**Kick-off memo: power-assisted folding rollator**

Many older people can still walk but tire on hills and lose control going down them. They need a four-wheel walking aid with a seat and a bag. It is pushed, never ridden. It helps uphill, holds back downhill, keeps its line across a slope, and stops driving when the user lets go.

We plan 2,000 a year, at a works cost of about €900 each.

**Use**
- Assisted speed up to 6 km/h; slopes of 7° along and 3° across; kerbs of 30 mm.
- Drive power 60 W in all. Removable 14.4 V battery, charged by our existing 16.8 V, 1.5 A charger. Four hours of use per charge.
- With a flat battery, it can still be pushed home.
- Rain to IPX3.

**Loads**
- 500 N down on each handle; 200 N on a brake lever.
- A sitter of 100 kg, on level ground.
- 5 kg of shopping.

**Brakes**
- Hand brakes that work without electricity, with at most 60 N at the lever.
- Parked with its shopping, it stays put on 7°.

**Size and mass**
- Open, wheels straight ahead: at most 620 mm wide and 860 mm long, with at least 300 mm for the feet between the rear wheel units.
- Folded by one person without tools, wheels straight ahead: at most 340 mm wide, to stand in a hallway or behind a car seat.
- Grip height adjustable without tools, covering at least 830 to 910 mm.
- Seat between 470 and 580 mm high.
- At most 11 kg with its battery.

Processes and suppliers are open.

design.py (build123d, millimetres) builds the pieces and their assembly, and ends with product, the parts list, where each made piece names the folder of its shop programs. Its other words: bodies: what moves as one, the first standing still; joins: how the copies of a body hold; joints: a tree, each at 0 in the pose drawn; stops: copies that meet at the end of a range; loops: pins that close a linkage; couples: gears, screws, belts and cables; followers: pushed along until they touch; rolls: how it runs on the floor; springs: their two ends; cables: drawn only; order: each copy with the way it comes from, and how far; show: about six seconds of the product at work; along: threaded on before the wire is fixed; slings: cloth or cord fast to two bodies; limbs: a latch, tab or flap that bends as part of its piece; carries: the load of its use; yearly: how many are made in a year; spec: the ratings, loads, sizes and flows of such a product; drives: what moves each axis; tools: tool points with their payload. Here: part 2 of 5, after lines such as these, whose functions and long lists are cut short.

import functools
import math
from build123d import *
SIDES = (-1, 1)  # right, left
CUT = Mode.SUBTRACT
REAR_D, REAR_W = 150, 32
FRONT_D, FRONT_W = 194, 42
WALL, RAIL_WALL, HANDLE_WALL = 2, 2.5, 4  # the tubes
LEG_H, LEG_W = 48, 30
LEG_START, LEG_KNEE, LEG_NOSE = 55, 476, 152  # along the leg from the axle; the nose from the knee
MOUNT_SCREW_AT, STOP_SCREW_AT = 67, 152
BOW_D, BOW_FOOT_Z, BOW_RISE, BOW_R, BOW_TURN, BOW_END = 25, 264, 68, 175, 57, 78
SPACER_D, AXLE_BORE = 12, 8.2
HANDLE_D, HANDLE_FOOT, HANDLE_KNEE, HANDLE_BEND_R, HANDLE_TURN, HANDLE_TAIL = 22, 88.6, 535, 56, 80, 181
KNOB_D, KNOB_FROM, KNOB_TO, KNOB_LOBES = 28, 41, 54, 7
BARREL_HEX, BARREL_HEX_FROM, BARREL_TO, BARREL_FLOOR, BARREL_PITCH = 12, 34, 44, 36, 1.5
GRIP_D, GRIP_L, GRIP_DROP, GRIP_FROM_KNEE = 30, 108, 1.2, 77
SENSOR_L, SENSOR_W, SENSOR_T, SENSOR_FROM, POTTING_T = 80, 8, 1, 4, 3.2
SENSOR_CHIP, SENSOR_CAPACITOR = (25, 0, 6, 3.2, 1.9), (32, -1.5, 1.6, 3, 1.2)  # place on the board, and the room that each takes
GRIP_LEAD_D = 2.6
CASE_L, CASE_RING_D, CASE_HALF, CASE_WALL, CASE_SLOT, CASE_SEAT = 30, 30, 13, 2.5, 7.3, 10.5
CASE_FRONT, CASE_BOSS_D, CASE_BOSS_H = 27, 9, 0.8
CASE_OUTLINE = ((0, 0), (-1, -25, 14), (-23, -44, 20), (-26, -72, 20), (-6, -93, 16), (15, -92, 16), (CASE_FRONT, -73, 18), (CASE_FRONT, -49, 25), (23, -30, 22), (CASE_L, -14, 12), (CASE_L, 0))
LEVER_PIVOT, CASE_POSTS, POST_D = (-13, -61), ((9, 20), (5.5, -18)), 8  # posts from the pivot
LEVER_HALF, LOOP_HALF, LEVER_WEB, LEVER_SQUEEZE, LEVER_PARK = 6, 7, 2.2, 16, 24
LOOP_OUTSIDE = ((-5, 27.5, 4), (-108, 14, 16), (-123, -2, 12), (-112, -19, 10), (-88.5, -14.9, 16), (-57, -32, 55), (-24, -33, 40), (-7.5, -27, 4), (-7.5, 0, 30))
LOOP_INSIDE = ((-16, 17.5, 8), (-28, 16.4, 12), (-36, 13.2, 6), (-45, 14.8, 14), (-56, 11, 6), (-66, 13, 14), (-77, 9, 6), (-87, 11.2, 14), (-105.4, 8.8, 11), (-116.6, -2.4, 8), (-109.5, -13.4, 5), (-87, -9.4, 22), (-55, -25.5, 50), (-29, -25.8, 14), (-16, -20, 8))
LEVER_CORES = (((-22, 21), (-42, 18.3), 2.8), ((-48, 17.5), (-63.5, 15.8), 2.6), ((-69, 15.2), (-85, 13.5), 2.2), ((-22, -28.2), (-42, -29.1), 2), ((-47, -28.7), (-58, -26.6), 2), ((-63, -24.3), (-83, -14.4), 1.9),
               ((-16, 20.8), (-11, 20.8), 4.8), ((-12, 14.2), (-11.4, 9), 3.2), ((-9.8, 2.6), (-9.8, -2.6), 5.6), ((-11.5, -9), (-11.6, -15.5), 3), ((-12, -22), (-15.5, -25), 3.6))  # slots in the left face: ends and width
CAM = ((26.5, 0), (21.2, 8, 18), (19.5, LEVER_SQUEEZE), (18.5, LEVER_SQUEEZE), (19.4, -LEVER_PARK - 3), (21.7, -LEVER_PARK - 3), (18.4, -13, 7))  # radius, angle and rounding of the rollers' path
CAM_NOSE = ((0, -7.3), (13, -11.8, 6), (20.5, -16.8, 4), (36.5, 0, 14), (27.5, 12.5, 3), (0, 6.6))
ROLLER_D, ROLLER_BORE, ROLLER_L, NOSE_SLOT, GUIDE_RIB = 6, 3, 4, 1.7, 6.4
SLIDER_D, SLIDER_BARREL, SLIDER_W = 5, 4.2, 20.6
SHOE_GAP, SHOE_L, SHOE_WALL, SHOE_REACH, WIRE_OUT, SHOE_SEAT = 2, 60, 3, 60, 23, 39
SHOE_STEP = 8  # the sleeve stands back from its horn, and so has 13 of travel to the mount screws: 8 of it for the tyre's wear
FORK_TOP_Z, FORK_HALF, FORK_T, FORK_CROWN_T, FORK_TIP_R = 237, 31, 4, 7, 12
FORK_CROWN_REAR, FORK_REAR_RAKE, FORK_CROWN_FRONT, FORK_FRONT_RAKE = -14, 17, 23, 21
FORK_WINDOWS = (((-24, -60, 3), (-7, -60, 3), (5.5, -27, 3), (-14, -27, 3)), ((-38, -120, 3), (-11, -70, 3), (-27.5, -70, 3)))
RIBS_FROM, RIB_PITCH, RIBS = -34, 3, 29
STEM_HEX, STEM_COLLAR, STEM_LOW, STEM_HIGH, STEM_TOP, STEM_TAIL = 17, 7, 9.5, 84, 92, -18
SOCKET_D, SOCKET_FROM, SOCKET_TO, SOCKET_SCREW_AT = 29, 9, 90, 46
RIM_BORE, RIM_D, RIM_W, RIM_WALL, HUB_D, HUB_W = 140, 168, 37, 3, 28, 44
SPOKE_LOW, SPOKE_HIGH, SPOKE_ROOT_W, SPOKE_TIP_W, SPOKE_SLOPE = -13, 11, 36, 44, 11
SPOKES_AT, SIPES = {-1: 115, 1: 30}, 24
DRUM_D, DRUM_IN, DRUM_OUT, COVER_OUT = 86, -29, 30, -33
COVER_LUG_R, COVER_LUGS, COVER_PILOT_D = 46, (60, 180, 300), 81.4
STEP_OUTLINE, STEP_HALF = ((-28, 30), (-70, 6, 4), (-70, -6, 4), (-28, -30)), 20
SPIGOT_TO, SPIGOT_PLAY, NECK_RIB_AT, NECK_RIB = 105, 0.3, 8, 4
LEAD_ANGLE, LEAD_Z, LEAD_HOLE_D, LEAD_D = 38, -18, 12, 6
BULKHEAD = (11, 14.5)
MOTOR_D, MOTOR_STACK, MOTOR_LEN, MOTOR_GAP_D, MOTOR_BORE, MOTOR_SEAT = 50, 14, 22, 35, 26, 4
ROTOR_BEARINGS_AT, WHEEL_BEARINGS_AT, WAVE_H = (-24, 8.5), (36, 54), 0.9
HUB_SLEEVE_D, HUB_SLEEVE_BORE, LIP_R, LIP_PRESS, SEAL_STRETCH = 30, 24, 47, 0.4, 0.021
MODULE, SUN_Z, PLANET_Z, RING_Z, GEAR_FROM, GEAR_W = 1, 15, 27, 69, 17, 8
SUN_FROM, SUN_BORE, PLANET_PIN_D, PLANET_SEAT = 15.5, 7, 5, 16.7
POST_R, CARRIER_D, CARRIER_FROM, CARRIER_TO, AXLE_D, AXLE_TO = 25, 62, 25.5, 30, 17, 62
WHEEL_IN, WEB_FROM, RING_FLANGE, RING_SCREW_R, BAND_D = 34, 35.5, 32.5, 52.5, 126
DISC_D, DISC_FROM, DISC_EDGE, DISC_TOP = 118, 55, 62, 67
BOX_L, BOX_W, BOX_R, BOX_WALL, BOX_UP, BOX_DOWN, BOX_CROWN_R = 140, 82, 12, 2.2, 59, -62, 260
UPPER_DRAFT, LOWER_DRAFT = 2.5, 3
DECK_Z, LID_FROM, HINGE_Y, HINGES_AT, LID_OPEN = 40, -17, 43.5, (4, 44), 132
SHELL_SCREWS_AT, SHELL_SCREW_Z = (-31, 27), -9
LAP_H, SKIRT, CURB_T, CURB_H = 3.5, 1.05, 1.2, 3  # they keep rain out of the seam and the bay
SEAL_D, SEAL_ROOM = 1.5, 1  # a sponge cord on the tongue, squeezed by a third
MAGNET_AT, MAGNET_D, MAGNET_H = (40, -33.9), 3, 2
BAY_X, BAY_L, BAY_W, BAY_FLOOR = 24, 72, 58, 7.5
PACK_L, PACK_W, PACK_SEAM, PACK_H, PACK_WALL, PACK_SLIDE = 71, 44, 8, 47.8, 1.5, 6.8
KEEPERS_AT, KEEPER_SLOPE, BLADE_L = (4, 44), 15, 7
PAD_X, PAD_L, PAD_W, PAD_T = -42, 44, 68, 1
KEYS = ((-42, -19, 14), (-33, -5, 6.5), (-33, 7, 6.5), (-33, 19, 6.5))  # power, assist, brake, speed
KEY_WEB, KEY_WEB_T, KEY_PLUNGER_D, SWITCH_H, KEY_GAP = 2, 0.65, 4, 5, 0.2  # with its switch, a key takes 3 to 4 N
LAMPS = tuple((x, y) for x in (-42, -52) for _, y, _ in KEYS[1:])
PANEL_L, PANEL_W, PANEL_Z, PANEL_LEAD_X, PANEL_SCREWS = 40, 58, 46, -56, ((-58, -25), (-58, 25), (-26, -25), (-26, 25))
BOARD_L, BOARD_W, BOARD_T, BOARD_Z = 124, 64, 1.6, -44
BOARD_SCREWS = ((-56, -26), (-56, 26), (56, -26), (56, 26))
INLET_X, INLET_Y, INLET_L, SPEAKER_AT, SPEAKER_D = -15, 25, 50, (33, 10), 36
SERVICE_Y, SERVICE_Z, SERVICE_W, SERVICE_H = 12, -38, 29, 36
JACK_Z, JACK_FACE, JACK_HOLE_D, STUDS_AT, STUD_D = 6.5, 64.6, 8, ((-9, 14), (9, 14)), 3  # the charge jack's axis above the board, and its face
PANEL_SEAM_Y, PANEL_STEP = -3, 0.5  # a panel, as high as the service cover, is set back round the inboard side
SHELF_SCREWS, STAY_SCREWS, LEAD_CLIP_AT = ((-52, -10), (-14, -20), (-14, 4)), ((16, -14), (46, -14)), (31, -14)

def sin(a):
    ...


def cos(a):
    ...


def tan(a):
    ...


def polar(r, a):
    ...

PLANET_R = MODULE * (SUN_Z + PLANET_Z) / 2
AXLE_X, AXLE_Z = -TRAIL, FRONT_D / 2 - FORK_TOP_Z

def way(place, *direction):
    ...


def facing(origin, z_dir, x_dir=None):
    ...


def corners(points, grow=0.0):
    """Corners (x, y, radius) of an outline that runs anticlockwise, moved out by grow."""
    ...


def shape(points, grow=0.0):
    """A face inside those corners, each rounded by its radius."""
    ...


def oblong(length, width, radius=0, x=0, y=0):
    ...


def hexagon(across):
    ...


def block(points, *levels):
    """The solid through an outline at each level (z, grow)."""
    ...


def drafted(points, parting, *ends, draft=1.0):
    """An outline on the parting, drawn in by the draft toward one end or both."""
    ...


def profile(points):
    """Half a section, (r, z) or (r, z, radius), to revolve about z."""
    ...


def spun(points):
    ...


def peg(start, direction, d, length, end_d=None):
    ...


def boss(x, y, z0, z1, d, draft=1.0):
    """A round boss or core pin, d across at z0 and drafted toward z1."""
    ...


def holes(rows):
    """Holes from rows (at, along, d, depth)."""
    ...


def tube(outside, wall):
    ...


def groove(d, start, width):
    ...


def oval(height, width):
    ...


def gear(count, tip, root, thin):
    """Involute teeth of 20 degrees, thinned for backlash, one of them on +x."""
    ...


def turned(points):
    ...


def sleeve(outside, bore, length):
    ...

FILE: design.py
def make_knob():
    lobes = [(*polar(r, 180 * k / KNOB_LOBES), radius) for k in range(2 * KNOB_LOBES) for r, radius in [(KNOB_D / 2 + 1, 3.2) if k % 2 else (KNOB_D / 2 - 2.4, 3)]]
    web = BARREL_TO + 2.5
    with BuildPart() as piece:
        add(drafted(lobes, web, KNOB_FROM, KNOB_TO))
        add(drafted(corners(lobes, -2), KNOB_TO, KNOB_FROM + 2.5), mode=CUT)
        revolve(profile([(0, KNOB_FROM), (8.6, KNOB_FROM), (8.3, web, 1.5), (4.6, web), (4.4, KNOB_TO), (0, KNOB_TO)]), Axis.Z)
        add(boss(0, 0, KNOB_FROM, KNOB_FROM - 5, 18))
        add(drafted(hexagon(BARREL_HEX + 0.45), KNOB_FROM - 5, BARREL_TO, draft=0.6), mode=CUT)  # turns the barrel
        add(boss(0, 0, BARREL_TO, KNOB_TO - 2.5, 4, 0), mode=CUT)
    return piece.part


def sensor_room():
    return Solid.extrude(shape(oblong(SENSOR_W + 1.6, 2 * POTTING_T, 1.5, 0, -HANDLE_D / 2)), (0, 0, SENSOR_L + 2 * SENSOR_FROM))


def make_grip():
    """z runs to the rear, y up; it is stretched over the tube."""
    outer, pad = GRIP_D / 2, [(4, 0, 5), (GRIP_L - 4, 0, 5), (GRIP_L - 4, 30), (4, 30)]
    with BuildPart() as piece:
        add(spun([(0, 0), (outer, 0, 1), (outer, GRIP_L, 4), (0, GRIP_L)]).moved(Pos(0, -GRIP_DROP, 0)))
        skin = Solid.extrude(Pos(0, -GRIP_DROP, 0) * tube(GRIP_D + 2, 1.4), (0, 0, GRIP_L))
        line = Solid.extrude(Plane((outer + 2, 0, 0), (0, 0, 1), (-1, 0, 0)) * (shape(pad) - shape(pad, -0.8)).face(), (-GRIP_D - 4, 0, 0))
        add(skin & line, mode=CUT)  # seam round the palm pad
        add([boss(0, 0, 0, HANDLE_TAIL - GRIP_FROM_KNEE, 0.92 * HANDLE_D, 0), sensor_room()], mode=CUT)
    return piece.part


def make_grip_board():
    with BuildPart() as piece:
        extrude(shape(oblong(SENSOR_L, SENSOR_W, 1)), SENSOR_T)
    return piece.part


def make_sensor_potting():
    """Cast round the board and its lead's end on the tube, it fills the grip's pocket, so that no water stands there"""
    with BuildPart() as piece:
        add(sensor_room().split(Plane.XY.offset(0.6)))
        add([boss(0, 0, 0, GRIP_L, HANDLE_D, 0), boss(0, 0.4 - LEAD_DROP, 0, SENSOR_FROM, GRIP_LEAD_D, 0)], mode=CUT)
        extrude(Plane.XZ.offset(HANDLE_D / 2) * shape(oblong(SENSOR_W, SENSOR_L, 1, 0, SENSOR_FROM + SENSOR_L / 2)), SENSOR_T, dir=(0, -1, 0), mode=CUT)
        for x, y, length, width, height in (SENSOR_CHIP, SENSOR_CAPACITOR):
            extrude(Plane.XZ.offset(HANDLE_D / 2) * shape(oblong(width, length, 0, y, SENSOR_FROM + SENSOR_L / 2 - x)), SENSOR_T + height, dir=(0, -1, 0), mode=CUT)
    return piece.part


CASE_SCREWS = [LEVER_PIVOT] + [(LEVER_PIVOT[0] + x, LEVER_PIVOT[1] + y) for x, y in CASE_POSTS]
LEAD_DROP = HANDLE_D / 2 + 1.8  # the grip lead's groove under the tube
RING_KEEL = LEAD_DROP + 3.8
RING_HOLES = [((0, 0, 0), (1, 0, 0), HANDLE_D + 0.03, CASE_L + 8, "ream"), ((CASE_L / 2, CASE_RING_D / 2 + CASE_BOSS_H, 0), (0, -1, 0), 3.8, 7)]


def case_openings():
    """What is open to the seam: the lever's slot and the way of the adjuster."""
    x, y = LEVER_PIVOT
    return [drafted(oblong(34, 70, 1, x - 13, y - 5), -1, CASE_SLOT), peg((CASE_FRONT - 6, y, 0), (1, 0, 0), 6.3, 8)]


def case_ring(grow=0.0):
    """Goes all round the handle tube and the grip lead."""
    return peg((-1, 0, 0), (1, 0, 0), CASE_RING_D + 2 * grow, CASE_L + 2).fuse(peg((-1, -LEAD_DROP, 0), (1, 0, 0), 2 * (RING_KEEL - LEAD_DROP + grow), CASE_L + 2))


def ring_cores():
    """The bore as moulded, the grip lead's groove, and a blind core in the thick corner."""
    return [peg((-1, y, z), (1, 0, 0), d, length, d - length / 50) for y, z, d, length in ((0, 0, HANDLE_D - 0.4, CASE_L + 2), (1.4 - LEAD_DROP, 0, 5.6, CASE_L + 2), (-12.5, -8.4, 4.8, CASE_L - 2.5))]


def lever_case(cover):
    """The left half has the ring; the right one is its cover, and holds the nuts."""
    x, y = LEVER_PIVOT
    ceiling, top = CASE_HALF - CASE_WALL, LEAD_DROP if cover else RING_KEEL + 0.4
    with BuildPart() as piece:
        add(drafted(CASE_OUTLINE, 0, CASE_HALF))
        fillet([e for e in piece.edges().group_by(Axis.Z)[-1] if e.center().Y < -1], 3.5)
        add(block(corners(CASE_OUTLINE, -CASE_WALL), (-1, 0.02), (ceiling, -0.18)) & drafted(oblong(100, 100, 0, 0, -50 - top), -1, CASE_HALF), mode=CUT)
        if cover:
            add([case_ring(0.2), drafted(oblong(100, 20, 0, 0, 1), -1, CASE_HALF + 1, draft=-1)], mode=CUT)
        else:
            add(case_ring() & drafted(oblong(CASE_L, 2 * CASE_RING_D, 0, CASE_L / 2), 0, -CASE_RING_D, CASE_RING_D))
            add(peg((CASE_L / 2, CASE_RING_D / 2 + CASE_BOSS_H, 0), (0, -1, 0), CASE_BOSS_D - 2, 2, CASE_BOSS_D + 1))  # under the top screw
        for side in (-1, 1):  # ribs that hold the adjuster's nut, and on which the slider's outer rollers run
            add(drafted(oblong(3.8, 1.6, 0, CASE_FRONT - CASE_WALL - 1.1, y + side * 5.95), ceiling + 0.5, 0, draft=0.6))
            add(drafted(oblong(30, 2.4, 0, x + 23.5, y + side * (ROLLER_D / 2 + 1.3)), ceiling + 0.5, GUIDE_RIB, draft=0.6))
        add(case_openings(), mode=CUT)
        for at in CASE_SCREWS:
            add([boss(*at, ceiling + 0.5, CASE_SLOT, 12.2), boss(*at, CASE_SLOT + 0.1, 0, POST_D + 0.16, 0.6)])
            seat = drafted(hexagon(7.3), CASE_HALF + 1, CASE_SEAT).moved(Pos(*at, 0)) if cover else boss(*at, CASE_HALF + 1, CASE_SEAT, 8.4)
            add([seat, boss(*at, -1, CASE_SEAT, 4.5, 0.6)], mode=CUT)
    return piece.part


def make_lever_case_right():
    return lever_case(True)


def make_lever_case_left(drilled=True):
    with BuildPart() as piece:
        add(mirror(lever_case(False), Plane.XY, mode=Mode.PRIVATE))
        add(ring_cores(), mode=CUT)
        if drilled:
            add(holes(RING_HOLES), mode=CUT)
    return piece.part


def nose_slot():
    """The wire and its nipple lie between the two cheeks of the nose."""
    wedge = drafted(oblong(2 * NOSE_SLOT, 44), 0, 70, draft=-0.6).rotate(Axis.Y, 90)
    return wedge.cut(boss(0, 0, -CASE_SLOT, CASE_SLOT, 15.6, 0))


def lever_core(start, end, width):
    start, end = Vector(*start), Vector(*end)
    slot = oblong((end - start).length + width, width, width / 2 - 0.1)
    return drafted(slot, -CASE_SLOT, LOOP_HALF - 3, draft=0.6).moved(facing((start + end) / 2, (0, 0, 1), end - start))


def post_side(post):
    """Angles, about the pivot, of the two flanks of a post."""
    middle, half = math.degrees(math.atan2(post[1], post[0])), math.degrees(math.asin((POST_D / 2 + 0.05) / math.hypot(*post)))
    return middle - half, middle + half


def make_lever():
    """Either way it is moved, the windows in its nose draw the slider's inner rollers back; pushed down, they pass a round crest and park 0.6 behind it.
    On the loop it takes 50 N for the full pull of 250 N, 40 N to park and 25 N to release; it bears 200 N either way."""
    upper, lower = post_side(CASE_POSTS[0])[1] + LEVER_SQUEEZE, post_side(CASE_POSTS[1])[0] - LEVER_PARK
    web = [(0, 0), (*polar(23.5, upper), 1), (-9, 20), (-10, -17), (*polar(20.5, lower), 1)]  # its flanks stop on the posts
    window = corners([(*polar(r, a), *(rounding or [0.01])) for r, a, *rounding in CAM], ROLLER_D / 2)
    with BuildPart() as piece:
        add(drafted(LOOP_OUTSIDE, 0, -LOOP_HALF, LOOP_HALF))
        add(drafted(LOOP_INSIDE, 0, -LOOP_HALF, LOOP_HALF, draft=-1), mode=CUT)
        fillet(piece.edges().group_by(Axis.Z)[0] + piece.edges().group_by(Axis.Z)[-1], 1.3)
        add([drafted(oblong(10, 14, 0, -5), 0, 0.1 - LOOP_HALF, LOOP_HALF - 0.1), *(boss(0, 0, 0, z, 15.5) for z in (-CASE_SLOT + 0.2, CASE_SLOT - 0.2))])
        add(drafted(web, 0, -LEVER_WEB, LEVER_WEB))
        add(drafted(CAM_NOSE, 0, -LEVER_HALF, LEVER_HALF, draft=0.6))
        add(nose_slot(), mode=CUT)
        add([lever_core(*row) for row in LEVER_CORES], mode=CUT)
        add([block(window, (s * NOSE_SLOT, 0), (s * CASE_SLOT, 0.055)) for s in SIDES], mode=CUT)
        add([boss(0, 0, z, 0, POST_D + 0.55, 0.6) for z in (-CASE_SLOT, CASE_SLOT)], mode=CUT)
    return piece.part


SLIDER_HOLE = ((SLIDER_D / 2, 0, 0), (-1, 0, 0), 1.8, SLIDER_D + 2)


SLIDER_JOURNAL = [(ROLLER_BORE / 2 - 0.3, SLIDER_W / 2), (ROLLER_BORE / 2 - 0.01, SLIDER_W / 2 - 0.3), (ROLLER_BORE / 2 - 0.01, SLIDER_BARREL / 2), (SLIDER_D / 2, SLIDER_BARREL / 2)]
ROLLERS_AT = sorted(s * (SLIDER_W / 2 - ROLLER_L / 2 - k * (ROLLER_L + 0.1)) for s in SIDES for k in (0, 1))


def make_cable_slider():
    """The axle of four rollers; the wire passes through it, and its nipple lies behind"""
    half = [(0, SLIDER_W / 2), *SLIDER_JOURNAL]
    with BuildPart() as piece:
        revolve(profile([(r, -z) for r, z in half] + half[::-1]), Axis.Z)
        add(holes([SLIDER_HOLE]), mode=CUT)
    return piece.part


SHOE_HORN = [(6, -21), (SHOE_REACH, -7, 4), (SHOE_REACH, 7, 4), (6, 21)]
SHOE_OUTSIDE = oblong(LEG_W + 2 * SHOE_WALL + 1, LEG_H + 2 * SHOE_WALL + 1, LEG_W / 2 + SHOE_WALL + 0.4)
SHOE_THREAD = ((WIRE_OUT, 0, SHOE_L), (0, 0, -1), 6, 12, "tap", 17)


def shoe_slope(drop):
    return Plane((SHOE_REACH, 0, 11 - drop), z_dir=(-1, 0, -1.05))


def shoe_bore(grow=0.0):
    return block(oblong(LEG_W + 0.8, LEG_H + 0.8, LEG_W / 2 + 0.35), (-1, 0.6 + grow), (SHOE_L + 1, grow))


def shoe_hollow():
    inside = drafted(corners(SHOE_HORN, -2.6), -1, SHOE_L - 10).split(shoe_slope(3.6))
    pad = drafted(oblong(SHOE_REACH, 3.4, 0, 56), SHOE_L, -1, draft=0.6)
    return inside.cut(pad, drafted(corners(SHOE_OUTSIDE, 0.05), -1, SHOE_L, draft=-0.6), boss(WIRE_OUT, 0, -1, SHOE_L, 12.5, -0.6))


def shoe_step():
    return Solid.extrude(Plane.XZ.offset(-LEG_H * 2) * shape([(-2 * LEG_W, -1), (17, -1), (6, SHOE_STEP, 4), (-2 * LEG_W, SHOE_STEP)]), (0, -4 * LEG_H, 0))


def make_brake_shoe(drilled=True):
    """A sleeve that slides down the leg until its horn meets the tyre; x outward, z along the leg."""
    with BuildPart() as piece:
        add(drafted(SHOE_HORN, 0, SHOE_L).split(shoe_slope(0)))
        add([drafted(SHOE_OUTSIDE, 0, SHOE_L, draft=0.6), boss(WIRE_OUT, 0, 0, SHOE_L, 12.4, 0.6)])
        add([shoe_hollow(), shoe_step()], mode=CUT)
        add([shoe_bore(), boss(WIRE_OUT, 0, -1, SHOE_SEAT, 7.8, 0.55), boss(WIRE_OUT, 0, SHOE_SEAT, SHOE_L, 2.5, 0), boss(WIRE_OUT, 0, SHOE_L, SHOE_SEAT + 3, 5, 0.55)], mode=CUT)
        if drilled:
            add(holes([SHOE_THREAD, (*SHOE_THREAD[:2], 5, SHOE_THREAD[5])]), mode=CUT)
    return piece.part


# ---------------------------------------------------------------- castors

FORK_END, FORK_UNDER, FORK_FLAT = AXLE_Z - FORK_TIP_R, -FORK_CROWN_T, 18


def fork_inside():
    """The room between the blades, (y, z)."""
    inner, spacer_top = FORK_HALF - FORK_T, AXLE_Z + SPACER_D / 2
    half = [(inner + (z - spacer_top) * -tan(0.6), z, r) for z, r in ((FORK_END - 40, 0), (-14.5, 7))] + [(15, FORK_UNDER, 4)]
    return half + [(-y, z, r) for y, z, r in half[::-1]]


def fork_outside():
    half = [(FORK_HALF, FORK_END - 1)]
    for k in range(RIBS - 1, -1, -1):
        z = RIBS_FROM - k * RIB_PITCH
        half += [(FORK_HALF, z - 0.7), (FORK_HALF - 0.4, z), (FORK_HALF, z + 0.7)]
    half += [(FORK_HALF, -12, 10), (FORK_FLAT, -3.5, 1), (FORK_FLAT, 0, 1)]
    return half + [(-y, *rest) for y, *rest in half[::-1]]


def fork_side():
    rear, front = (FORK_CROWN_REAR + FORK_END * tan(FORK_REAR_RAKE), FORK_CROWN_FRONT + FORK_END * tan(FORK_FRONT_RAKE))
    nose = FORK_CROWN_FRONT + FORK_UNDER * tan(FORK_FRONT_RAKE)
    return [(rear, FORK_END, 9), (front, FORK_END, 13), (nose, FORK_UNDER), (nose, 1), (FORK_CROWN_REAR + tan(FORK_REAR_RAKE), 1)]


def stem_hole():
    return boss(0, 0, FORK_UNDER - 1, 0, 10.9, 3)


def make_fork():
    # Die-cast, so its edges and windows have draft
    sideways = Plane.XZ.location
    with BuildPart() as piece:
        extrude(Plane.YZ * shape(fork_outside()), 80, both=True)
        add(drafted(fork_side(), 0, -FORK_HALF - 1, FORK_HALF + 1).moved(sideways), mode=Mode.INTERSECT)
        extrude(Plane.YZ * shape(fork_inside()), 80, both=True, mode=CUT)
        for s in SIDES:
            add([drafted(window, s * (FORK_HALF + 1), s * (FORK_HALF - 8), draft=3).moved(sideways) for window in FORK_WINDOWS], mode=CUT)
            add(boss(AXLE_X, AXLE_Z, s * (FORK_HALF - 5), s * (FORK_HALF + 1), AXLE_BORE, -2).moved(sideways), mode=CUT)
        add(stem_hole(), mode=CUT)
    return piece.part


STEM_BODY = [(7.2, STEM_COLLAR), (7.2, STEM_LOW), (6, STEM_LOW), (6, STEM_LOW + 7), (5.8, STEM_LOW + 8), (5.8, STEM_HIGH), (5, STEM_HIGH), (5, STEM_TOP - 0.5), (4.5, STEM_TOP)]
STEM_STUD = [(4, STEM_TAIL), (5, STEM_TAIL + 1), (5, 0)]
STEM_GROOVE = (9.6, STEM_HIGH + 5, 1.1)  # DIN 471, 10


def make_stem():
    with BuildPart() as piece:
        extrude(shape(hexagon(STEM_HEX)), STEM_COLLAR)
        revolve(profile([(0, STEM_COLLAR), *STEM_BODY, (0, STEM_TOP)]), Axis.Z)
        revolve(profile([(0, STEM_TAIL), *STEM_STUD, (0, 0)]), Axis.Z)
        add(groove(*STEM_GROOVE), mode=CUT)
    return piece.part


SOCKET_SHOULDER, SOCKET_SPIGOT = BOW_FOOT_Z - FORK_TOP_Z, BOW_D / 2 - WALL - 0.05
SOCKET_OUTSIDE = [(SOCKET_D / 2 - 1.5, SOCKET_FROM), (SOCKET_D / 2, SOCKET_FROM + 2), (SOCKET_D / 2, SOCKET_SHOULDER - 4), (BOW_D / 2, SOCKET_SHOULDER), (SOCKET_SPIGOT, SOCKET_SHOULDER), (SOCKET_SPIGOT, SOCKET_TO - 1), (SOCKET_SPIGOT - 0.3, SOCKET_TO)]
SOCKET_LOWER_BORE = [(12.4, SOCKET_FROM), (11.995, SOCKET_FROM + 0.4), (11.995, STEM_LOW + 6), (10.5, STEM_LOW + 6), (10.5, STEM_LOW + 7.5), (6.5, STEM_LOW + 11.5)]  # for a 6901
SOCKET_UPPER_BORE = [(9.7, SOCKET_TO), (9.495, SOCKET_TO - 0.3), (9.495, STEM_HIGH), (8.4, STEM_HIGH), (8.4, STEM_HIGH - 1), (6.5, STEM_HIGH - 3)]  # for a 6800: a kerb of 300 N gives it 740 N, and it bears 840
SOCKET_HOLES = [((-SOCKET_SPIGOT, 0, SOCKET_SCREW_AT), (1, 0, 0), 4, 6.5, "tap")]


def make_castor_socket():
    with BuildPart() as piece:
        revolve(profile([*SOCKET_OUTSIDE, *SOCKET_UPPER_BORE, *SOCKET_LOWER_BORE[::-1]]), Axis.Z)
        add(holes(SOCKET_HOLES), mode=CUT)
    return piece.part


AXLE_SPACER_L, HUB_SPACER_L = FORK_HALF - FORK_T - HUB_W / 2, HUB_W - 14


def make_axle_spacer():
    return sleeve(SPACER_D, AXLE_BORE, AXLE_SPACER_L)


def make_hub_spacer():
    return sleeve(SPACER_D, AXLE_BORE, HUB_SPACER_L)


def spoke(inset, low, high):
    """Along +x, wide at its open side and narrow at its ridge."""
    def plan(z):
        narrow = SPOKE_SLOPE * (z - SPOKE_LOW) / (SPOKE_HIGH - SPOKE_LOW) + inset
        return shape([(0, narrow - SPOKE_ROOT_W / 2), (RIM_D / 2, narrow - SPOKE_TIP_W / 2 - 1), (RIM_D / 2, SPOKE_TIP_W / 2 + 1 - narrow), (0, SPOKE_ROOT_W / 2 - narrow)]).moved(Pos(0, 0, z)).outer_wire()
    return Solid.make_loft([plan(low), plan(high)], ruled=True)


def rim_channel():
    """Half section of the room between the rim's flanges, (r, z), from the -z flange round."""
    floor, half = RIM_BORE / 2 + RIM_WALL + 0.4, RIM_W / 2 - RIM_WALL
    return [(RIM_D / 2, -half - 0.4), (floor, -half, 1.5), (floor, half, 1.5), (RIM_D / 2, half + 0.4)]


SEAT_TIGHT, SEAT_STOCK = 0.08, 0.5  # bearing seats in plastics are moulded small, and bored
FRONT_SEAT_D, FRONT_SEAT_DEPTH = 22 - SEAT_TIGHT, 7.3  # for a 608


def make_front_wheel(bored=True):
    bore, half, hub, seat = RIM_BORE / 2, RIM_W / 2, HUB_D / 2, HUB_W / 2 - FRONT_SEAT_DEPTH
    r = (FRONT_SEAT_D - (0 if bored else SEAT_STOCK)) / 2
    spokes = [spoke(0, SPOKE_LOW, SPOKE_HIGH).rotate(Axis.Z, a) & boss(0, 0, -half, half, RIM_BORE + 4, 0) for a in (0, 120, 240)]
    reach = spun([(hub + 0.2, SPOKE_LOW - 1), (bore - 0.2, SPOKE_LOW - 1), (bore - 0.6, SPOKE_HIGH), (hub + 0.6, SPOKE_HIGH)])
    with BuildPart() as piece:
        revolve(profile([(bore + 0.1, -half, 1.5), (RIM_D / 2, -half), *rim_channel(), (RIM_D / 2, half), (bore + 0.5, half, 1.5), (bore, SPOKE_LOW)]), Axis.Z)
        revolve(profile([(0, -HUB_W / 2), (hub - 0.15, -HUB_W / 2), (hub, SPOKE_LOW), (hub - 0.4, HUB_W / 2), (0, HUB_W / 2)]), Axis.Z)
        add(spokes)
        add([spoke(RIM_WALL + 0.2, SPOKE_LOW - 0.5, SPOKE_HIGH - RIM_WALL).rotate(Axis.Z, a) & reach for a in (0, 120, 240)], mode=CUT)
        revolve(profile([(0, -HUB_W / 2), (11.4, -HUB_W / 2), (r, 11.4 - r - HUB_W / 2), (r, -seat), (9.9, -seat), (9.6, seat), (r, seat), (r, HUB_W / 2 - 11.4 + r), (11.4, HUB_W / 2), (0, HUB_W / 2)]), Axis.Z, mode=CUT)
    return piece.part


def front_tread():
    return [(RIM_D / 2, -FRONT_W / 2 + 1), (FRONT_D / 2 - 4, -FRONT_W / 2 - 0.2, 8), (FRONT_D / 2 + 0.5, 0, 45), (FRONT_D / 2 - 4, FRONT_W / 2 + 0.2, 8), (RIM_D / 2, FRONT_W / 2 - 1)]


def make_front_tyre():
    with BuildPart() as piece:
        revolve(profile(front_tread() + rim_channel()[::-1]), Axis.Z)
        sipes = [peg((FRONT_D / 2 + 1.4, -6, s * 1.5), (-5.6, 12, s * 17), 2.6, 24) for s in SIDES]
        add([sipe.rotate(Axis.Z, 360 * (k + j / 2) / SIPES) for k in range(SIPES) for j, sipe in enumerate(sipes)], mode=CUT)
    return piece.part


# ---------------------------------------------------------------- drives

PLANETS_AT = [polar(PLANET_R, a) for a in (0, 120, 240)]
POSTS_AT = [polar(POST_R, a) for a in (60, 180, 300)]
LUGS_AT = [polar(COVER_LUG_R, a) for a in COVER_LUGS]
SPIGOT_H, SPIGOT_W = LEG_H - 2 * WALL - SPIGOT_PLAY, LEG_W - 2 * WALL - SPIGOT_PLAY
HOUSING_HOLES = [((MOUNT_SCREW_AT, s * SPIGOT_H / 2, 0), (0, -s, 0), 5, 10, "tap", 13) for s in SIDES]
HOUSING_HOLES += [((*at, CARRIER_FROM), (0, 0, -1), 4, 10, "tap", 12.5) for at in POSTS_AT]
HOUSING_HOLES += [((*polar(DRUM_D / 2, s * LEAD_ANGLE), LEAD_Z), (*polar(-1, s * LEAD_ANGLE), 0), LEAD_HOLE_D, 9) for s in SIDES]
STEP_POCKET = [(-37.4, 21.7, 2), (-67.5, 4.5, 2), (-67.5, -4.5, 2), (-37.4, -21.7, 2), (-50, 0, 28)]
LUG_THREAD, LUG_DRILL, PILOT_H = 10, 14, 3
ROTOR_SEAT_D, PIN_SEAT_D = 16.02, PLANET_PIN_D - 0.03  # both 688s slide into their seats, and the wave washer holds them against this one's shoulder; a press fit for an ISO 2338 pin
SEAT_LEAD_IN, STATOR_LEAD_IN = 1.2, 0.8  # deep, at 30 degrees: the first centres a rotor that its magnets have pulled 0.6 aside

def tapped(rows):
    """Threads at their major diameter, with the core hole that runs on under them."""
    return holes(rows) + holes([(at, along, d - {4: 0.7, 5: 0.8}[d], rest[1]) for at, along, d, _, *rest in rows if len(rest) > 1])


def lead_in(d, mouth, depth):
    return peg((0, 0, mouth), (0, 0, 1), d + 2 * depth * tan(30), depth, d)


def make_drive_housing(machined=True):
    """Gears outboard of the bulkhead, motor inboard; a spigot for the leg, a kerb step, and the brake wire's anchor."""
    outer, motor, (floor, deck) = DRUM_D / 2, MOTOR_D / 2, BULKHEAD
    bearing = ROTOR_BEARINGS_AT[1]
    with BuildPart() as piece:
        revolve(profile([(0, DRUM_IN), (outer - 0.5, DRUM_IN), (outer, 0), (outer - 0.55, DRUM_OUT), (0, DRUM_OUT)]), Axis.Z)
        add([boss(*at, 0, DRUM_IN, 11) for at in LUGS_AT])
        add([boss(*at, 0, -12.5, 4.8, 3) for at in LUGS_AT[::2]], mode=CUT)
        add(drafted(STEP_OUTLINE, 0, -STEP_HALF, STEP_HALF))
        add(drafted(STEP_POCKET, STEP_HALF, 2.5 - STEP_HALF, draft=1.2).cut(boss(*LUGS_AT[1], -13, -STEP_HALF, 11.2, -3)), mode=CUT)
        for end, height, width in ((LEG_START, LEG_H, LEG_W), (SPIGOT_TO, SPIGOT_H, SPIGOT_W)):
            add(Solid.extrude(Plane.YZ * oval(height, width), (end + 1, 0, 0)) & drafted(oblong(2 * end, 2 * LEG_H), 0, -LEG_W, LEG_W))
        add(drafted(oblong(4.5, 15, 1, LEG_START - 2.25), 0, WIRE_OUT + 5))
        add(drafted(oblong(8, 2.8, 0, LEG_START - 2), WIRE_OUT + 6, WIRE_OUT - 1, draft=3), mode=CUT)  # the wire hooks in here
        in_collar = [(LEG_START - 4.6, -19.5, 2), (LEG_START - 4.6, 19.5, 2), (outer - 3.8, 19.5, 2), (outer + 1.8, 0, 30), (outer - 3.8, -19.5, 2)]
        in_spigot = oblong(SPIGOT_TO - LEG_START - 4, 37, 2, (SPIGOT_TO + LEG_START - 1) / 2)
        ribs = [drafted(oblong(2 * SPIGOT_TO, NECK_RIB, 0, 0, s * NECK_RIB_AT), 0, -LEG_W, LEG_W, draft=2) for s in SIDES]  # they stiffen the neck sideways, and bear on the leg's flats
        add([drafted(pocket, s * 16, s * 1.4, draft=2).cut(*ribs) for pocket in (in_collar, in_spigot) for s in SIDES], mode=CUT)
        add([peg((MOUNT_SCREW_AT, s * 19, 0), (0, -s, 0), 8.4, 12) for s in SIDES])
        revolve(profile([(0, DRUM_IN), (outer - 1.9, DRUM_IN), (outer - 2.6, DRUM_IN + 0.7), (outer - 3.7, floor, 1.5), (motor + 4, floor, 1.5), (motor + 3.1, MOTOR_SEAT - MOTOR_STACK), (motor - 0.2, MOTOR_SEAT - MOTOR_STACK), (motor - 0.8, MOTOR_SEAT - 0.4), (motor - 1.1, MOTOR_SEAT - 0.4), (motor - 1.5, floor, 1), (11.2, floor, 1), (11, bearing - SEAT_LEAD_IN), (7.6, bearing - SEAT_LEAD_IN), (7.3, bearing + 4.6), (6.5, bearing + 4.6), (6.4, deck), (0, deck)]), Axis.Z, mode=CUT)
        revolve(profile([(0, deck), (outer - 3.4, deck, 1.5), (outer - 2.7, DRUM_OUT), (0, DRUM_OUT)]), Axis.Z, mode=CUT)
        add([boss(*at, deck, PLANET_SEAT, 9, 3) for at in PLANETS_AT] + [boss(*at, deck, CARRIER_FROM, 10, 2) for at in POSTS_AT])
        if machined:
            add([boss(0, 0, MOTOR_SEAT, MOTOR_SEAT - MOTOR_STACK, MOTOR_D + 0.05, 0), boss(0, 0, bearing, bearing + 5, ROTOR_SEAT_D, 0), boss(0, 0, DRUM_IN, DRUM_IN + PILOT_H, COVER_PILOT_D, 0)], mode=CUT)
            add([lead_in(ROTOR_SEAT_D, bearing - SEAT_LEAD_IN, SEAT_LEAD_IN), lead_in(MOTOR_D + 0.05, MOTOR_SEAT - MOTOR_STACK, STATOR_LEAD_IN)], mode=CUT)
            add([boss(*at, floor - 1, PLANET_SEAT, PIN_SEAT_D, 0) for at in PLANETS_AT], mode=CUT)
            add(tapped(HOUSING_HOLES + [((*at, DRUM_IN), (0, 0, 1), 4, LUG_THREAD, "tap", LUG_DRILL) for at in LUGS_AT]), mode=CUT)
        else:
            add([boss(*at, z, z + deep, 3.2, 2) for places, z, deep in ((LUGS_AT, DRUM_IN, 9), (POSTS_AT, CARRIER_FROM, -9)) for at in places], mode=CUT)
    return piece.part


COVER_LIP, COVER_MOUTH = DRUM_IN + PILOT_H - 0.5, ROTOR_BEARINGS_AT[0] + 5
COVER_PILOT = [(COVER_PILOT_D / 2 - 0.4, COVER_LIP), (COVER_PILOT_D / 2 - 0.03, COVER_LIP - 0.4), (COVER_PILOT_D / 2 - 0.03, DRUM_IN)]
COVER_SEAT = [(8.4, COVER_MOUTH), (ROTOR_SEAT_D / 2, COVER_MOUTH - 0.4), (ROTOR_SEAT_D / 2, ROTOR_BEARINGS_AT[0] - WAVE_H), (6.3, ROTOR_BEARINGS_AT[0] - WAVE_H)]
COVER_GROOVE = (COVER_PILOT_D - 1.5, DRUM_IN + 0.3, 1.3)  # for an O-ring of 1


def make_motor_cover(machined=True):
    stock = 0 if machined else SEAT_STOCK / 2
    outer, floor, inner = DRUM_D / 2 - 0.5, COVER_OUT + 2.5, COVER_PILOT_D / 2 - 2.5
    pilot, seat = [(r + stock, z) for r, z in COVER_PILOT], [(r - stock, z) for r, z in COVER_SEAT[:-1]]
    with BuildPart() as piece:
        revolve(profile([(0, COVER_OUT), (outer - 0.1, COVER_OUT, 1.2), (outer, DRUM_IN), *pilot[::-1], (inner + 0.1, COVER_LIP), (inner, floor), (10.7, floor), (10.5, COVER_MOUTH), *seat, COVER_SEAT[-1], (6.2, floor), (0, floor)]), Axis.Z)
        add([boss(*at, DRUM_IN, COVER_OUT + 0.8, 10) for at in LUGS_AT])
        add([drafted(oblong(inner - 9, 1.5, 0, inner / 2 + 5), floor, COVER_LIP - 0.5).rotate(Axis.Z, a) for a in range(0, 360, 60)])
        add([boss(*at, DRUM_IN, COVER_OUT, 4.5, 0.6) for at in LUGS_AT] + [boss(*at, COVER_OUT + 0.8, COVER_OUT - 1, 8.4, -1) for at in LUGS_AT], mode=CUT)
        if machined:
            add(groove(*COVER_GROOVE), mode=CUT)
    return piece.part


def make_hub_seal():
    """Stretched over the drum's rim; its lip runs in grease on the ring gear's flange"""
    drum, top, tip = DRUM_D / 2 - 0.55, DRUM_OUT + 1.1, RING_FLANGE + LIP_PRESS
    bore = (1 - SEAL_STRETCH) * drum
    return turned([(bore, DRUM_OUT - 3.2), (drum + 2.4, DRUM_OUT - 3.2), (drum + 2.5, top - 0.7), (LIP_R + 0.3, tip - 0.65), (LIP_R, tip), (drum + 1.7, top), (drum - 1.85, top), (drum - 1.85, DRUM_OUT), (bore, DRUM_OUT)])


ROTOR_FROM, ROTOR_TO, SHAFT_COLLAR = MOTOR_SEAT - MOTOR_STACK - 2, MOTOR_SEAT + 2, COVER_MOUTH + 0.5
SHAFT_IN = [(3.6, ROTOR_BEARINGS_AT[0]), (4.004, ROTOR_BEARINGS_AT[0] + 0.4), (4.004, ROTOR_BEARINGS_AT[0] + 5), (5.2, ROTOR_BEARINGS_AT[0] + 5), (5.2, SHAFT_COLLAR), (7.5, SHAFT_COLLAR), (7.5, ROTOR_FROM - 1.5), (14, ROTOR_FROM - 1.5)]
SHAFT_OUT = [(14, ROTOR_FROM), (MOTOR_BORE / 2 - 0.02, ROTOR_FROM), (MOTOR_BORE / 2 - 0.02, ROTOR_TO - 0.5), (MOTOR_BORE / 2 - 0.5, ROTOR_TO), (5.2, ROTOR_TO), (5.2, ROTOR_BEARINGS_AT[1]), (4.004, ROTOR_BEARINGS_AT[1]), (4.004, SUN_FROM), (SUN_BORE / 2 + 0.015, SUN_FROM), (SUN_BORE / 2 + 0.015, GEAR_FROM + GEAR_W - 0.8), (SUN_BORE / 2 - 0.3, GEAR_FROM + GEAR_W)]


def make_rotor_shaft():
    return turned([(0, SHAFT_IN[0][1]), *SHAFT_IN, *SHAFT_OUT, (0, SHAFT_OUT[-1][1])])


BACKLASH = 0.12


def spur(count):
    return gear(count, MODULE * (count / 2 + 1), MODULE * (count / 2 - 1.25), BACKLASH)


def make_sun():
    with BuildPart() as piece:
        extrude(Pos(0, 0, SUN_FROM) * spur(SUN_Z), GEAR_FROM + GEAR_W - SUN_FROM, dir=(0, 0, 1))
        add(boss(0, 0, 0, CARRIER_FROM, SUN_BORE, 0), mode=CUT)
    return piece.part


def make_planet():
    with BuildPart() as piece:
        extrude(spur(PLANET_Z), GEAR_W, dir=(0, 0, 1))
        for face, floor in ((0, 2.7), (GEAR_W, GEAR_W - 2.7)):
            revolve(profile([(4.6, face), (10.2, face), (10.1, floor, 0.5), (4.7, floor, 0.5)]), Axis.Z, mode=CUT)
        add([boss(0, 0, 0, -0.2, 8, 0), boss(0, 0, GEAR_W, GEAR_W + 0.3, 8, 0)])
        add(boss(0, 0, -1, GEAR_W + 1, PLANET_PIN_D + 0.2, 0), mode=CUT)
    return piece.part


RING_SCREWS = [polar(RING_SCREW_R, a) for a in range(30, 390, 60)]
RING_ROOT = MODULE * (RING_Z / 2 + 1.25)


def make_ring_gear():
    top = GEAR_FROM + GEAR_W
    with BuildPart() as piece:
        revolve(profile([(0, GEAR_FROM), (RING_ROOT + 2.7, GEAR_FROM), (RING_ROOT + 3, RING_FLANGE), (RING_SCREW_R + 4.5, RING_FLANGE), (RING_SCREW_R + 4.55, WEB_FROM), (RING_ROOT + 0.35, WEB_FROM), (RING_ROOT + 0.2, top), (0, top)]), Axis.Z)
        extrude(Pos(0, 0, GEAR_FROM) * gear(RING_Z, RING_ROOT, MODULE * (RING_Z / 2 - 0.8), -BACKLASH - 0.08), GEAR_W, dir=(0, 0, 1), mode=CUT)
        add([boss(*at, RING_FLANGE, WEB_FROM, 3.2, 0) for at in RING_SCREWS], mode=CUT)
    return piece.part


AXLE_GROOVE = (16.2, WHEEL_BEARINGS_AT[1] + 5, 1.1)  # DIN 471, 17
AXLE_OUTSIDE = [(9.9, CARRIER_TO + 2), (9.9, WHEEL_BEARINGS_AT[0]), (AXLE_D / 2, WHEEL_BEARINGS_AT[0]), (AXLE_D / 2, AXLE_TO - 0.5), (AXLE_D / 2 - 0.5, AXLE_TO)]
CARRIER_PIN_D, CARRIER_SCREW_D = PLANET_PIN_D + 0.1, 4.5  # the pins may stand 0.04 off their places
CARRIER_HOLES = [((*at, CARRIER_TO), (0, 0, -1), d, 7) for places, d in ((PLANETS_AT, CARRIER_PIN_D), (POSTS_AT, CARRIER_SCREW_D)) for at in places]


def make_carrier(machined=True):
    """Holds the planets' pins and carries the wheel on its stub axle"""
    shoulder = WHEEL_BEARINGS_AT[0]
    cast = [(9.9, CARRIER_TO, 1.5), (9.8, shoulder + 0.5), (AXLE_D / 2 + 0.9, shoulder + 0.5), (AXLE_D / 2 + 0.4, AXLE_TO + 0.5), (0, AXLE_TO + 0.5)]
    cut = [(9.9, CARRIER_TO, 1.5), (9.8, shoulder), *AXLE_OUTSIDE[2:], (0, AXLE_TO)]
    with BuildPart() as piece:
        revolve(profile([(5.6, CARRIER_FROM), (CARRIER_D / 2, CARRIER_FROM), (CARRIER_D / 2 - 0.2, CARRIER_TO, 1), *(cut if machined else cast), (0, AXLE_TO - 3.5), (4.4, AXLE_TO - 3.5, 2)]), Axis.Z)
        if machined:
            add([groove(*AXLE_GROOVE), *holes(CARRIER_HOLES)], mode=CUT)
    return piece.part


WHEEL_MID, WHEEL_OUT = WHEEL_IN + REAR_W / 2, WHEEL_IN + REAR_W
BAND_OUTSIDE = [(BAND_D / 2 - 0.3, WHEEL_IN + 1), (BAND_D / 2, WHEEL_MID - 2), (BAND_D / 2 + 1.2, WHEEL_MID - 1), (BAND_D / 2 + 1.22, WHEEL_MID), (BAND_D / 2 + 1.2, WHEEL_MID + 1), (BAND_D / 2, WHEEL_MID + 2), (BAND_D / 2 - 0.3, WHEEL_OUT - 1)]


WHEEL_SEAT_R, HUB_TO = 12.99, WHEEL_BEARINGS_AT[1] + 5.5  # a press fit for a 6803
HUB_SEATS = [[(13.4, mouth), (WHEEL_SEAT_R, mouth + 0.4 * into), (WHEEL_SEAT_R, mouth + 5.5 * into), (HUB_SLEEVE_BORE / 2, mouth + 5.5 * into)] for mouth, into in ((WEB_FROM, 1), (HUB_TO, -1))]
HUB_GROOVE = (HUB_SLEEVE_D - 1.6, (WEB_FROM + HUB_TO - 2.5) / 2, 2.5)


def make_hub_sleeve():
    """Knurled, and moulded into the rim: the bearings' fit doesn't change as the nylon swells"""
    with BuildPart() as piece:
        revolve(profile([(HUB_SLEEVE_D / 2, WEB_FROM), (HUB_SLEEVE_D / 2, HUB_TO), *HUB_SEATS[1], *HUB_SEATS[0][::-1]]), Axis.Z)
        add(groove(*HUB_GROOVE), mode=CUT)
    return piece.part


def make_rear_rim():
    web, bore, r, (key, key_from, key_w) = WEB_FROM + 3, DISC_D / 2 + 0.5, HUB_SLEEVE_D / 2, HUB_GROOVE
    bead = [(bore + 0.45, DISC_EDGE - 1), (bore - 0.15, DISC_FROM + 3), (bore - 0.15, DISC_FROM + 1.8), (bore + 0.35, DISC_FROM + 1.8)]  # keeps the disc
    hub = [(r + 2.9, web), (r + 2.6, HUB_TO), (r, HUB_TO), (r, key_from + key_w), (key / 2, key_from + key_w), (key / 2, key_from), (r, key_from), (r, WEB_FROM)]
    pilot = [(RING_ROOT - 1.7, WEB_FROM), (RING_ROOT - 1.6, WEB_FROM - 2), (RING_ROOT - 0.1, WEB_FROM - 2), (RING_ROOT + 0.17, WEB_FROM - 1.5), (RING_ROOT + 0.2, WEB_FROM)]
    with BuildPart() as piece:
        revolve(profile([(bore + 0.3, WEB_FROM), (bore + 0.35, WHEEL_IN + 1), *BAND_OUTSIDE, (bore + 0.7, WHEEL_OUT - 1), *bead, (bore, web), *hub, *pilot]), Axis.Z)
        add([drafted(oblong(bore - r + 0.5, 2, 0, (bore + r + 2.5) / 2), web, DISC_FROM, draft=0.6).rotate(Axis.Z, a) for a in range(0, 360, 60)])
        add([boss(*at, web, web + 9, 6.6) for at in RING_SCREWS])
        add([boss(*at, WEB_FROM, web + 8, 2.3, 0) for at in RING_SCREWS], mode=CUT)
    return piece.part


def rear_tread():
    return [(BAND_OUTSIDE[0][0], WHEEL_IN), (REAR_D / 2 - 1.2, WHEEL_IN, 7), (REAR_D / 2 + 0.25, WHEEL_MID, 60), (REAR_D / 2 - 1.2, WHEEL_OUT, 7), (BAND_OUTSIDE[0][0], WHEEL_OUT)]


def make_rear_tyre():
    return turned(rear_tread() + BAND_OUTSIDE[::-1])


def make_wheel_disc():
    edge = DISC_D / 2
    with BuildPart() as piece:
        with BuildSketch(Plane.XZ):
            with BuildLine():
                Polyline((edge - 1.8, DISC_EDGE - 1.8), (edge - 1.6, DISC_FROM), (edge + 0.3, DISC_FROM), (edge + 0.75, DISC_FROM + 0.8), (edge + 0.73, DISC_FROM + 1.6), (edge + 0.1, DISC_FROM + 1.6), (edge, DISC_EDGE))
                TangentArc((0, DISC_TOP), (edge, DISC_EDGE), tangent=(1, 0))
                Line((0, DISC_TOP), (0, DISC_TOP - 2))
                TangentArc((0, DISC_TOP - 2), (edge - 1.8, DISC_EDGE - 1.8), tangent=(1, 0))
            make_face()
        revolve(axis=Axis.Z)
    return piece.part


# ---------------------------------------------------------------- box

BOX_OUTLINE = oblong(BOX_L, BOX_W, BOX_R)
LID_GAP, PAD_OUTLINE = 0.3, oblong(PAD_L, PAD_W, 7, PAD_X)
SHELL_SCREWS = [(x, s) for s in SIDES for x in SHELL_SCREWS_AT]


def crown(drop):
    """All that lies under the arched top, lowered by drop."""
    radius, half = BOX_CROWN_R - drop, BOX_W / 2 + 10
    top, edge = BOX_UP - drop, BOX_UP - BOX_CROWN_R + math.sqrt(radius**2 - half**2)
    wire = Wire([Edge.make_three_point_arc((half, edge), (0, top), (-half, edge)), *Wire.make_polygon([(-half, edge), (-half, -20), (half, -20), (half, edge)], close=False).edges()])
    return Solid.extrude(Plane.YZ.offset(-BOX_L) * Face(wire), (2 * BOX_L, 0, 0))


def upper_body(inset, bottom=0):
    return block(BOX_OUTLINE, *((z, -inset - z * tan(UPPER_DRAFT)) for z in (bottom, BOX_UP + 1))) & crown(inset)


def lower_body(inset, top=0):
    return block(BOX_OUTLINE, *((z, -inset + z * tan(LOWER_DRAFT)) for z in (BOX_DOWN + inset, top)))


def lid_zone(grow):
    return block(oblong(BOX_L, 2 * BOX_W, 0, LID_FROM + BOX_L / 2), (DECK_Z - grow, grow), (BOX_UP + 2, grow + 0.4))


def bay(grow, curb=0):
    return drafted(oblong(BAY_L + 2 * grow, BAY_W + 2 * grow, 2 + grow, BAY_X), BAY_FLOOR - grow, DECK_Z + curb + 0.5 - grow, draft=-1)


def rebate(grow=0.0):
    """The upper shell's skirt reaches down over the lower one's tongue, so that rain runs off."""
    return block(BOX_OUTLINE, *((z, grow - SKIRT - z * tan(UPPER_DRAFT)) for z in (-1, LAP_H + SEAL_ROOM + grow)))


def upper_room(wall):
    return upper_body(wall, -4).cut(lid_zone(wall), bay(wall))


def shell_screw(x, side):
    """On the lower shell's wall, with z pointing out of it."""
    return facing((x, side * (BOX_W / 2 + SHELL_SCREW_Z * tan(LOWER_DRAFT)), SHELL_SCREW_Z), (0, side * cos(LOWER_DRAFT), -sin(LOWER_DRAFT)))


def shell_holes(d, depth):
    return [(tuple(shell_screw(*at).position), tuple(way(shell_screw(*at), 0, 0, -1)), d, depth) for at in SHELL_SCREWS]


def hinge_holes(d, *how):
    return [((x + 4 * s, HINGE_Y, DECK_Z), (-s, 0, 0), d, 9, *how) for x, s in zip(HINGES_AT, SIDES)]


def knuckle(x, outline, parting):
    """A lug 3 thick at x, from its outline (y, z)."""
    return Solid.extrude(Plane.YZ.offset(x - 2) * shape(outline), (4, 0, 0)) & block(oblong(3.2, 2 * BOX_W, 0, x), (parting - 8, -0.08), (parting, 0), (parting + 50, -0.5))


CONTACT_AT, CONTACT_L, CONTACT_W = (BAY_X, PACK_W / 2 + 3.5), 20, 6
UPPER_HOLES = shell_holes(2.3, 12) + hinge_holes(1.98, "ream")
WALL_AT_DECK = BOX_W / 2 - DECK_Z * tan(UPPER_DRAFT)
MAGNET_Z = DECK_Z + CURB_H + 0.2  # where the two magnets of the lid meet


def make_upper_shell(drilled=True):
    under = BOX_UP - BOX_WALL
    with BuildPart() as piece:
        add(upper_body(0))
        fillet(piece.faces().sort_by(Axis.Z)[-1].edges(), 2)
        add(lid_zone(0), mode=CUT)
        add([drafted(oblong(BAY_L + 2 * CURB_T + 1.2, BAY_W + 2 * CURB_T + 1.2, 3.6, BAY_X), DECK_Z, DECK_Z + CURB_H), drafted(oblong(6, 6.4, 1, MAGNET_AT[0], MAGNET_AT[1] + 0.3), DECK_Z, MAGNET_Z)])
        add([bay(0, CURB_H), upper_room(BOX_WALL), rebate(), boss(*MAGNET_AT, MAGNET_Z, MAGNET_Z - MAGNET_H, MAGNET_D + 0.15, 0)], mode=CUT)
        for x, side in SHELL_SCREWS:
            outside, inside = BOX_W / 2 - BOX_WALL - 0.05, BOX_W / 2 - 10.5
            high = DECK_Z - 1.5 if x > LID_FROM else under - 1.4
            rib = [(inside + 0.2, -14), (outside - 14 * tan(LOWER_DRAFT), -14), (outside, 0), (outside + 0.04, LAP_H + SEAL_ROOM), (outside + 0.8, LAP_H + SEAL_ROOM), (outside + 1 - high * tan(UPPER_DRAFT), high), (inside - 0.5, high)]
            add(Solid.extrude(Plane.YZ.offset(x - 6) * shape([(side * y, z) for y, z in rib]), (12, 0, 0)) & drafted(oblong(5, 2 * BOX_W, 0, x), -14, BOX_UP, draft=-0.5))
        add([boss(*at, PANEL_Z + BOARD_T, under - 0.8, 5, -1) for at in PANEL_SCREWS])
        add([boss(*at, PANEL_Z, PANEL_Z + 7.5, 1.75, 0) for at in PANEL_SCREWS], mode=CUT)
        add(drafted(corners(PAD_OUTLINE, 0.2), BOX_UP + 1, 50).cut(crown(PAD_T - 0.2)), mode=CUT)
        add([boss(x, y, 52, BOX_UP, d + 2 * KEY_WEB, 0) for x, y, d in KEYS] + [boss(*at, 52, BOX_UP, 3.5, 0) for at in LAMPS], mode=CUT)
        add(drafted(oblong(CONTACT_L, CONTACT_W, 0, *CONTACT_AT), BAY_FLOOR - 3, BAY_FLOOR + 1, draft=0), mode=CUT)
        lug = [(BOX_W / 2 - 1, 0), (HINGE_Y + 3.6, 0), (HINGE_Y + 3, DECK_Z + 3.1, 3), (WALL_AT_DECK + 0.7, DECK_Z + 3.1, 2.8), (WALL_AT_DECK + 0.6, DECK_Z - 3.5), (WALL_AT_DECK - 1, DECK_Z - 3.5)]
        add([knuckle(x + way_out * 1.6, lug, 0) for x, way_out in zip(HINGES_AT, SIDES)])
        if drilled:
            add(holes(UPPER_HOLES), mode=CUT)
    return piece.part


LID_HOLES = hinge_holes(2.2)
FINGER_AT = (6, -BOX_W / 2 + 50 * tan(UPPER_DRAFT), 50)


def finger_dent():
    return drafted(oblong(28, 5, 2.4), 1, -1, draft=10).moved(facing(FINGER_AT, (0, -1, 0), (1, 0, 0)))


def keeper(x):
    """A rib that lies 0.3 over the battery, and wedges it onto its contacts as the lid shuts."""
    top, side, tip = BAY_FLOOR + PACK_H + 0.3, 0.5 - PACK_W / 2, DECK_Z + 7
    foot = side - (top - tip) * tan(KEEPER_SLOPE)
    rib = Solid.extrude(Plane.YZ.offset(x - 1) * shape([(foot - 3, tip), (foot, tip), (side, top), (-side, top), (-side, BOX_UP), (foot - 4, BOX_UP)]), (2, 0, 0))
    return rib & drafted(oblong(1.4, BOX_W, 0, x), BOX_UP, DECK_Z, draft=0.6) & crown(1)


def make_lid(drilled=True):
    def zone(inset, bottom):
        return block(oblong(BOX_L, 2 * BOX_W, 0, LID_FROM + LID_GAP + inset + BOX_L / 2), (bottom, 0), (BOX_UP + 2, -0.2))

    with BuildPart() as piece:
        add(upper_body(0))
        fillet(piece.faces().sort_by(Axis.Z)[-1].edges(), 2)
        add(zone(0, DECK_Z), mode=Mode.INTERSECT)
        add(upper_body(2) & zone(2, DECK_Z - 1), mode=CUT)
        add([keeper(x) for x in KEEPERS_AT])
        add(drafted(oblong(5.4, 7, 0.6, MAGNET_AT[0], MAGNET_AT[1] - 0.8), MAGNET_Z + 0.1, BOX_UP, draft=-0.6) & upper_body(0.6))
        add([boss(*MAGNET_AT, MAGNET_Z, MAGNET_Z + 0.1 + MAGNET_H, MAGNET_D + 0.15, 0), boss(*MAGNET_AT, MAGNET_Z, BOX_UP - 4.5, MAGNET_D - 0.6, 0.6)], mode=CUT)
        lug = [(WALL_AT_DECK - 1, DECK_Z), (WALL_AT_DECK + 1, DECK_Z), (HINGE_Y - 2.6, DECK_Z - 3, 2), (HINGE_Y + 2.4, DECK_Z - 3, 2), (HINGE_Y + 6.2, DECK_Z), (HINGE_Y + 2.4, DECK_Z + 3.2, 2), (WALL_AT_DECK - 1, DECK_Z + 4.5)]
        add([knuckle(x - way_out * 1.8, lug, DECK_Z) for x, way_out in zip(HINGES_AT, SIDES)])  # their noses stop it when open
        add(finger_dent(), mode=CUT)
        if drilled:
            add(holes(LID_HOLES), mode=CUT)
    return piece.part


def make_keypad():
    with BuildPart() as piece:
        add((drafted(PAD_OUTLINE, 50, BOX_UP + 1, draft=0) & crown(-0.2)).cut(crown(PAD_T - 0.2)))
        for x, y, d in KEYS:  # each hangs in a thin web, over a hole as wide
            add(boss(x, y, 50, BOX_UP, d + 2 * KEY_WEB, 0) & crown(KEY_WEB_T - 0.2), mode=CUT)
            add((boss(x, y, 50, BOX_UP + 2, d, 0) & crown(-0.8)).cut(crown(PAD_T - 0.2)))
            add(boss(x, y, PANEL_Z + BOARD_T + SWITCH_H + KEY_GAP, BOX_UP, KEY_PLUNGER_D, -1) & crown(0))
        add([boss(*at, 52, BOX_UP + 1, 2.6, 0) for at in LAMPS], mode=CUT)
    return piece.part


SERVICE_AT = facing((BOX_L / 2 + SERVICE_Z * tan(LOWER_DRAFT), SERVICE_Y, SERVICE_Z), (cos(LOWER_DRAFT), 0, -sin(LOWER_DRAFT)), (0, 1, 0))
SERVICE_OUTLINE, SERVICE_RECESS = oblong(SERVICE_W, SERVICE_H, 2), 1
SERVICE_HOLES = [((0, BOARD_Z + BOARD_T + JACK_Z - SERVICE_Z), JACK_HOLE_D, 0.3), *[(at, STUD_D, 0.6) for at in STUDS_AT]]  # each with the barb that catches behind the wall
FLOOR_SCREWS = (*SHELF_SCREWS, *STAY_SCREWS, LEAD_CLIP_AT)
GRILLE = [(SPEAKER_AT[0] + x, SPEAKER_AT[1] + y) for r, count in ((0, 1), (4.5, 6), (9, 12), (13.3, 18)) for x, y in (polar(r, 360 * k / count) for k in range(count))]
LOWER_HOLES = shell_holes(3.2, 4)
INLET_OUTLINE = oblong(INLET_L, 10, 4, INLET_X, INLET_Y)  # the plugs pass through it
FLOOR_Z = BOX_DOWN + BOX_WALL


def service_opening():
    """The cover's recess. The wall behind it is shut, but for the charge jack's hole and those of two studs."""
    pins = [boss(*at, -BOX_WALL - 0.01, 4, d, -5) for at, d, _ in SERVICE_HOLES]
    return [solid.moved(SERVICE_AT) for solid in (drafted(corners(SERVICE_OUTLINE, 0.3), -SERVICE_RECESS, 4, draft=-5), *pins)]


def panel_step():
    top, corner = SERVICE_Z + SERVICE_H / 2, BOX_W / 2 - BOX_R
    zone = [(-BOX_L, PANEL_SEAM_Y), (0, PANEL_SEAM_Y), (0, corner), (BOX_L, corner), (BOX_L, BOX_W), (-BOX_L, BOX_W)]
    return drafted(zone, top, BOX_DOWN, draft=-1).cut(block(BOX_OUTLINE, *((z, z * tan(LOWER_DRAFT) - PANEL_STEP) for z in (BOX_DOWN - 1, 0))))


def make_lower_shell(drilled=True):
    with BuildPart() as piece:
        add(lower_body(0))
        fillet(piece.edges().group_by(Axis.Z)[0], 3)
        add(panel_step(), mode=CUT)
        add(block(BOX_OUTLINE, *((z, -SKIRT - 0.1 - z * tan(UPPER_DRAFT)) for z in (0, LAP_H))))  # tongue
        add([lower_body(BOX_WALL), block(BOX_OUTLINE, (0, -BOX_WALL), (LAP_H, 0.04 - BOX_WALL))], mode=CUT)
        add([boss(*at, FLOOR_Z, BOARD_Z, 6.4) for at in BOARD_SCREWS] + [boss(*at, FLOOR_Z, FLOOR_Z + 10, 7.6) for at in FLOOR_SCREWS])
        add([boss(*at, BOARD_Z, BOARD_Z - 10, 2.3, 0) for at in BOARD_SCREWS] + [boss(*at, BOX_DOWN, BOX_DOWN + 10, 2.8, 0.6) for at in FLOOR_SCREWS], mode=CUT)
        seat = SPEAKER_D / 2
        add(spun([(seat - 2.4, FLOOR_Z), (seat + 1.6, FLOOR_Z), (seat + 1.5, FLOOR_Z + 3.5), (seat + 0.25, FLOOR_Z + 3.5), (seat + 0.2, FLOOR_Z + 1), (seat - 2.35, FLOOR_Z + 1)]).moved(Pos(*SPEAKER_AT, 0)))
        add([boss(*at, BOX_DOWN, FLOOR_Z, 2.6, 0) for at in GRILLE] + [block(INLET_OUTLINE, (BOX_DOWN, 0), (FLOOR_Z, 0))], mode=CUT)
        add(service_opening(), mode=CUT)
        if drilled:
            add(holes(LOWER_HOLES), mode=CUT)
    return piece.part
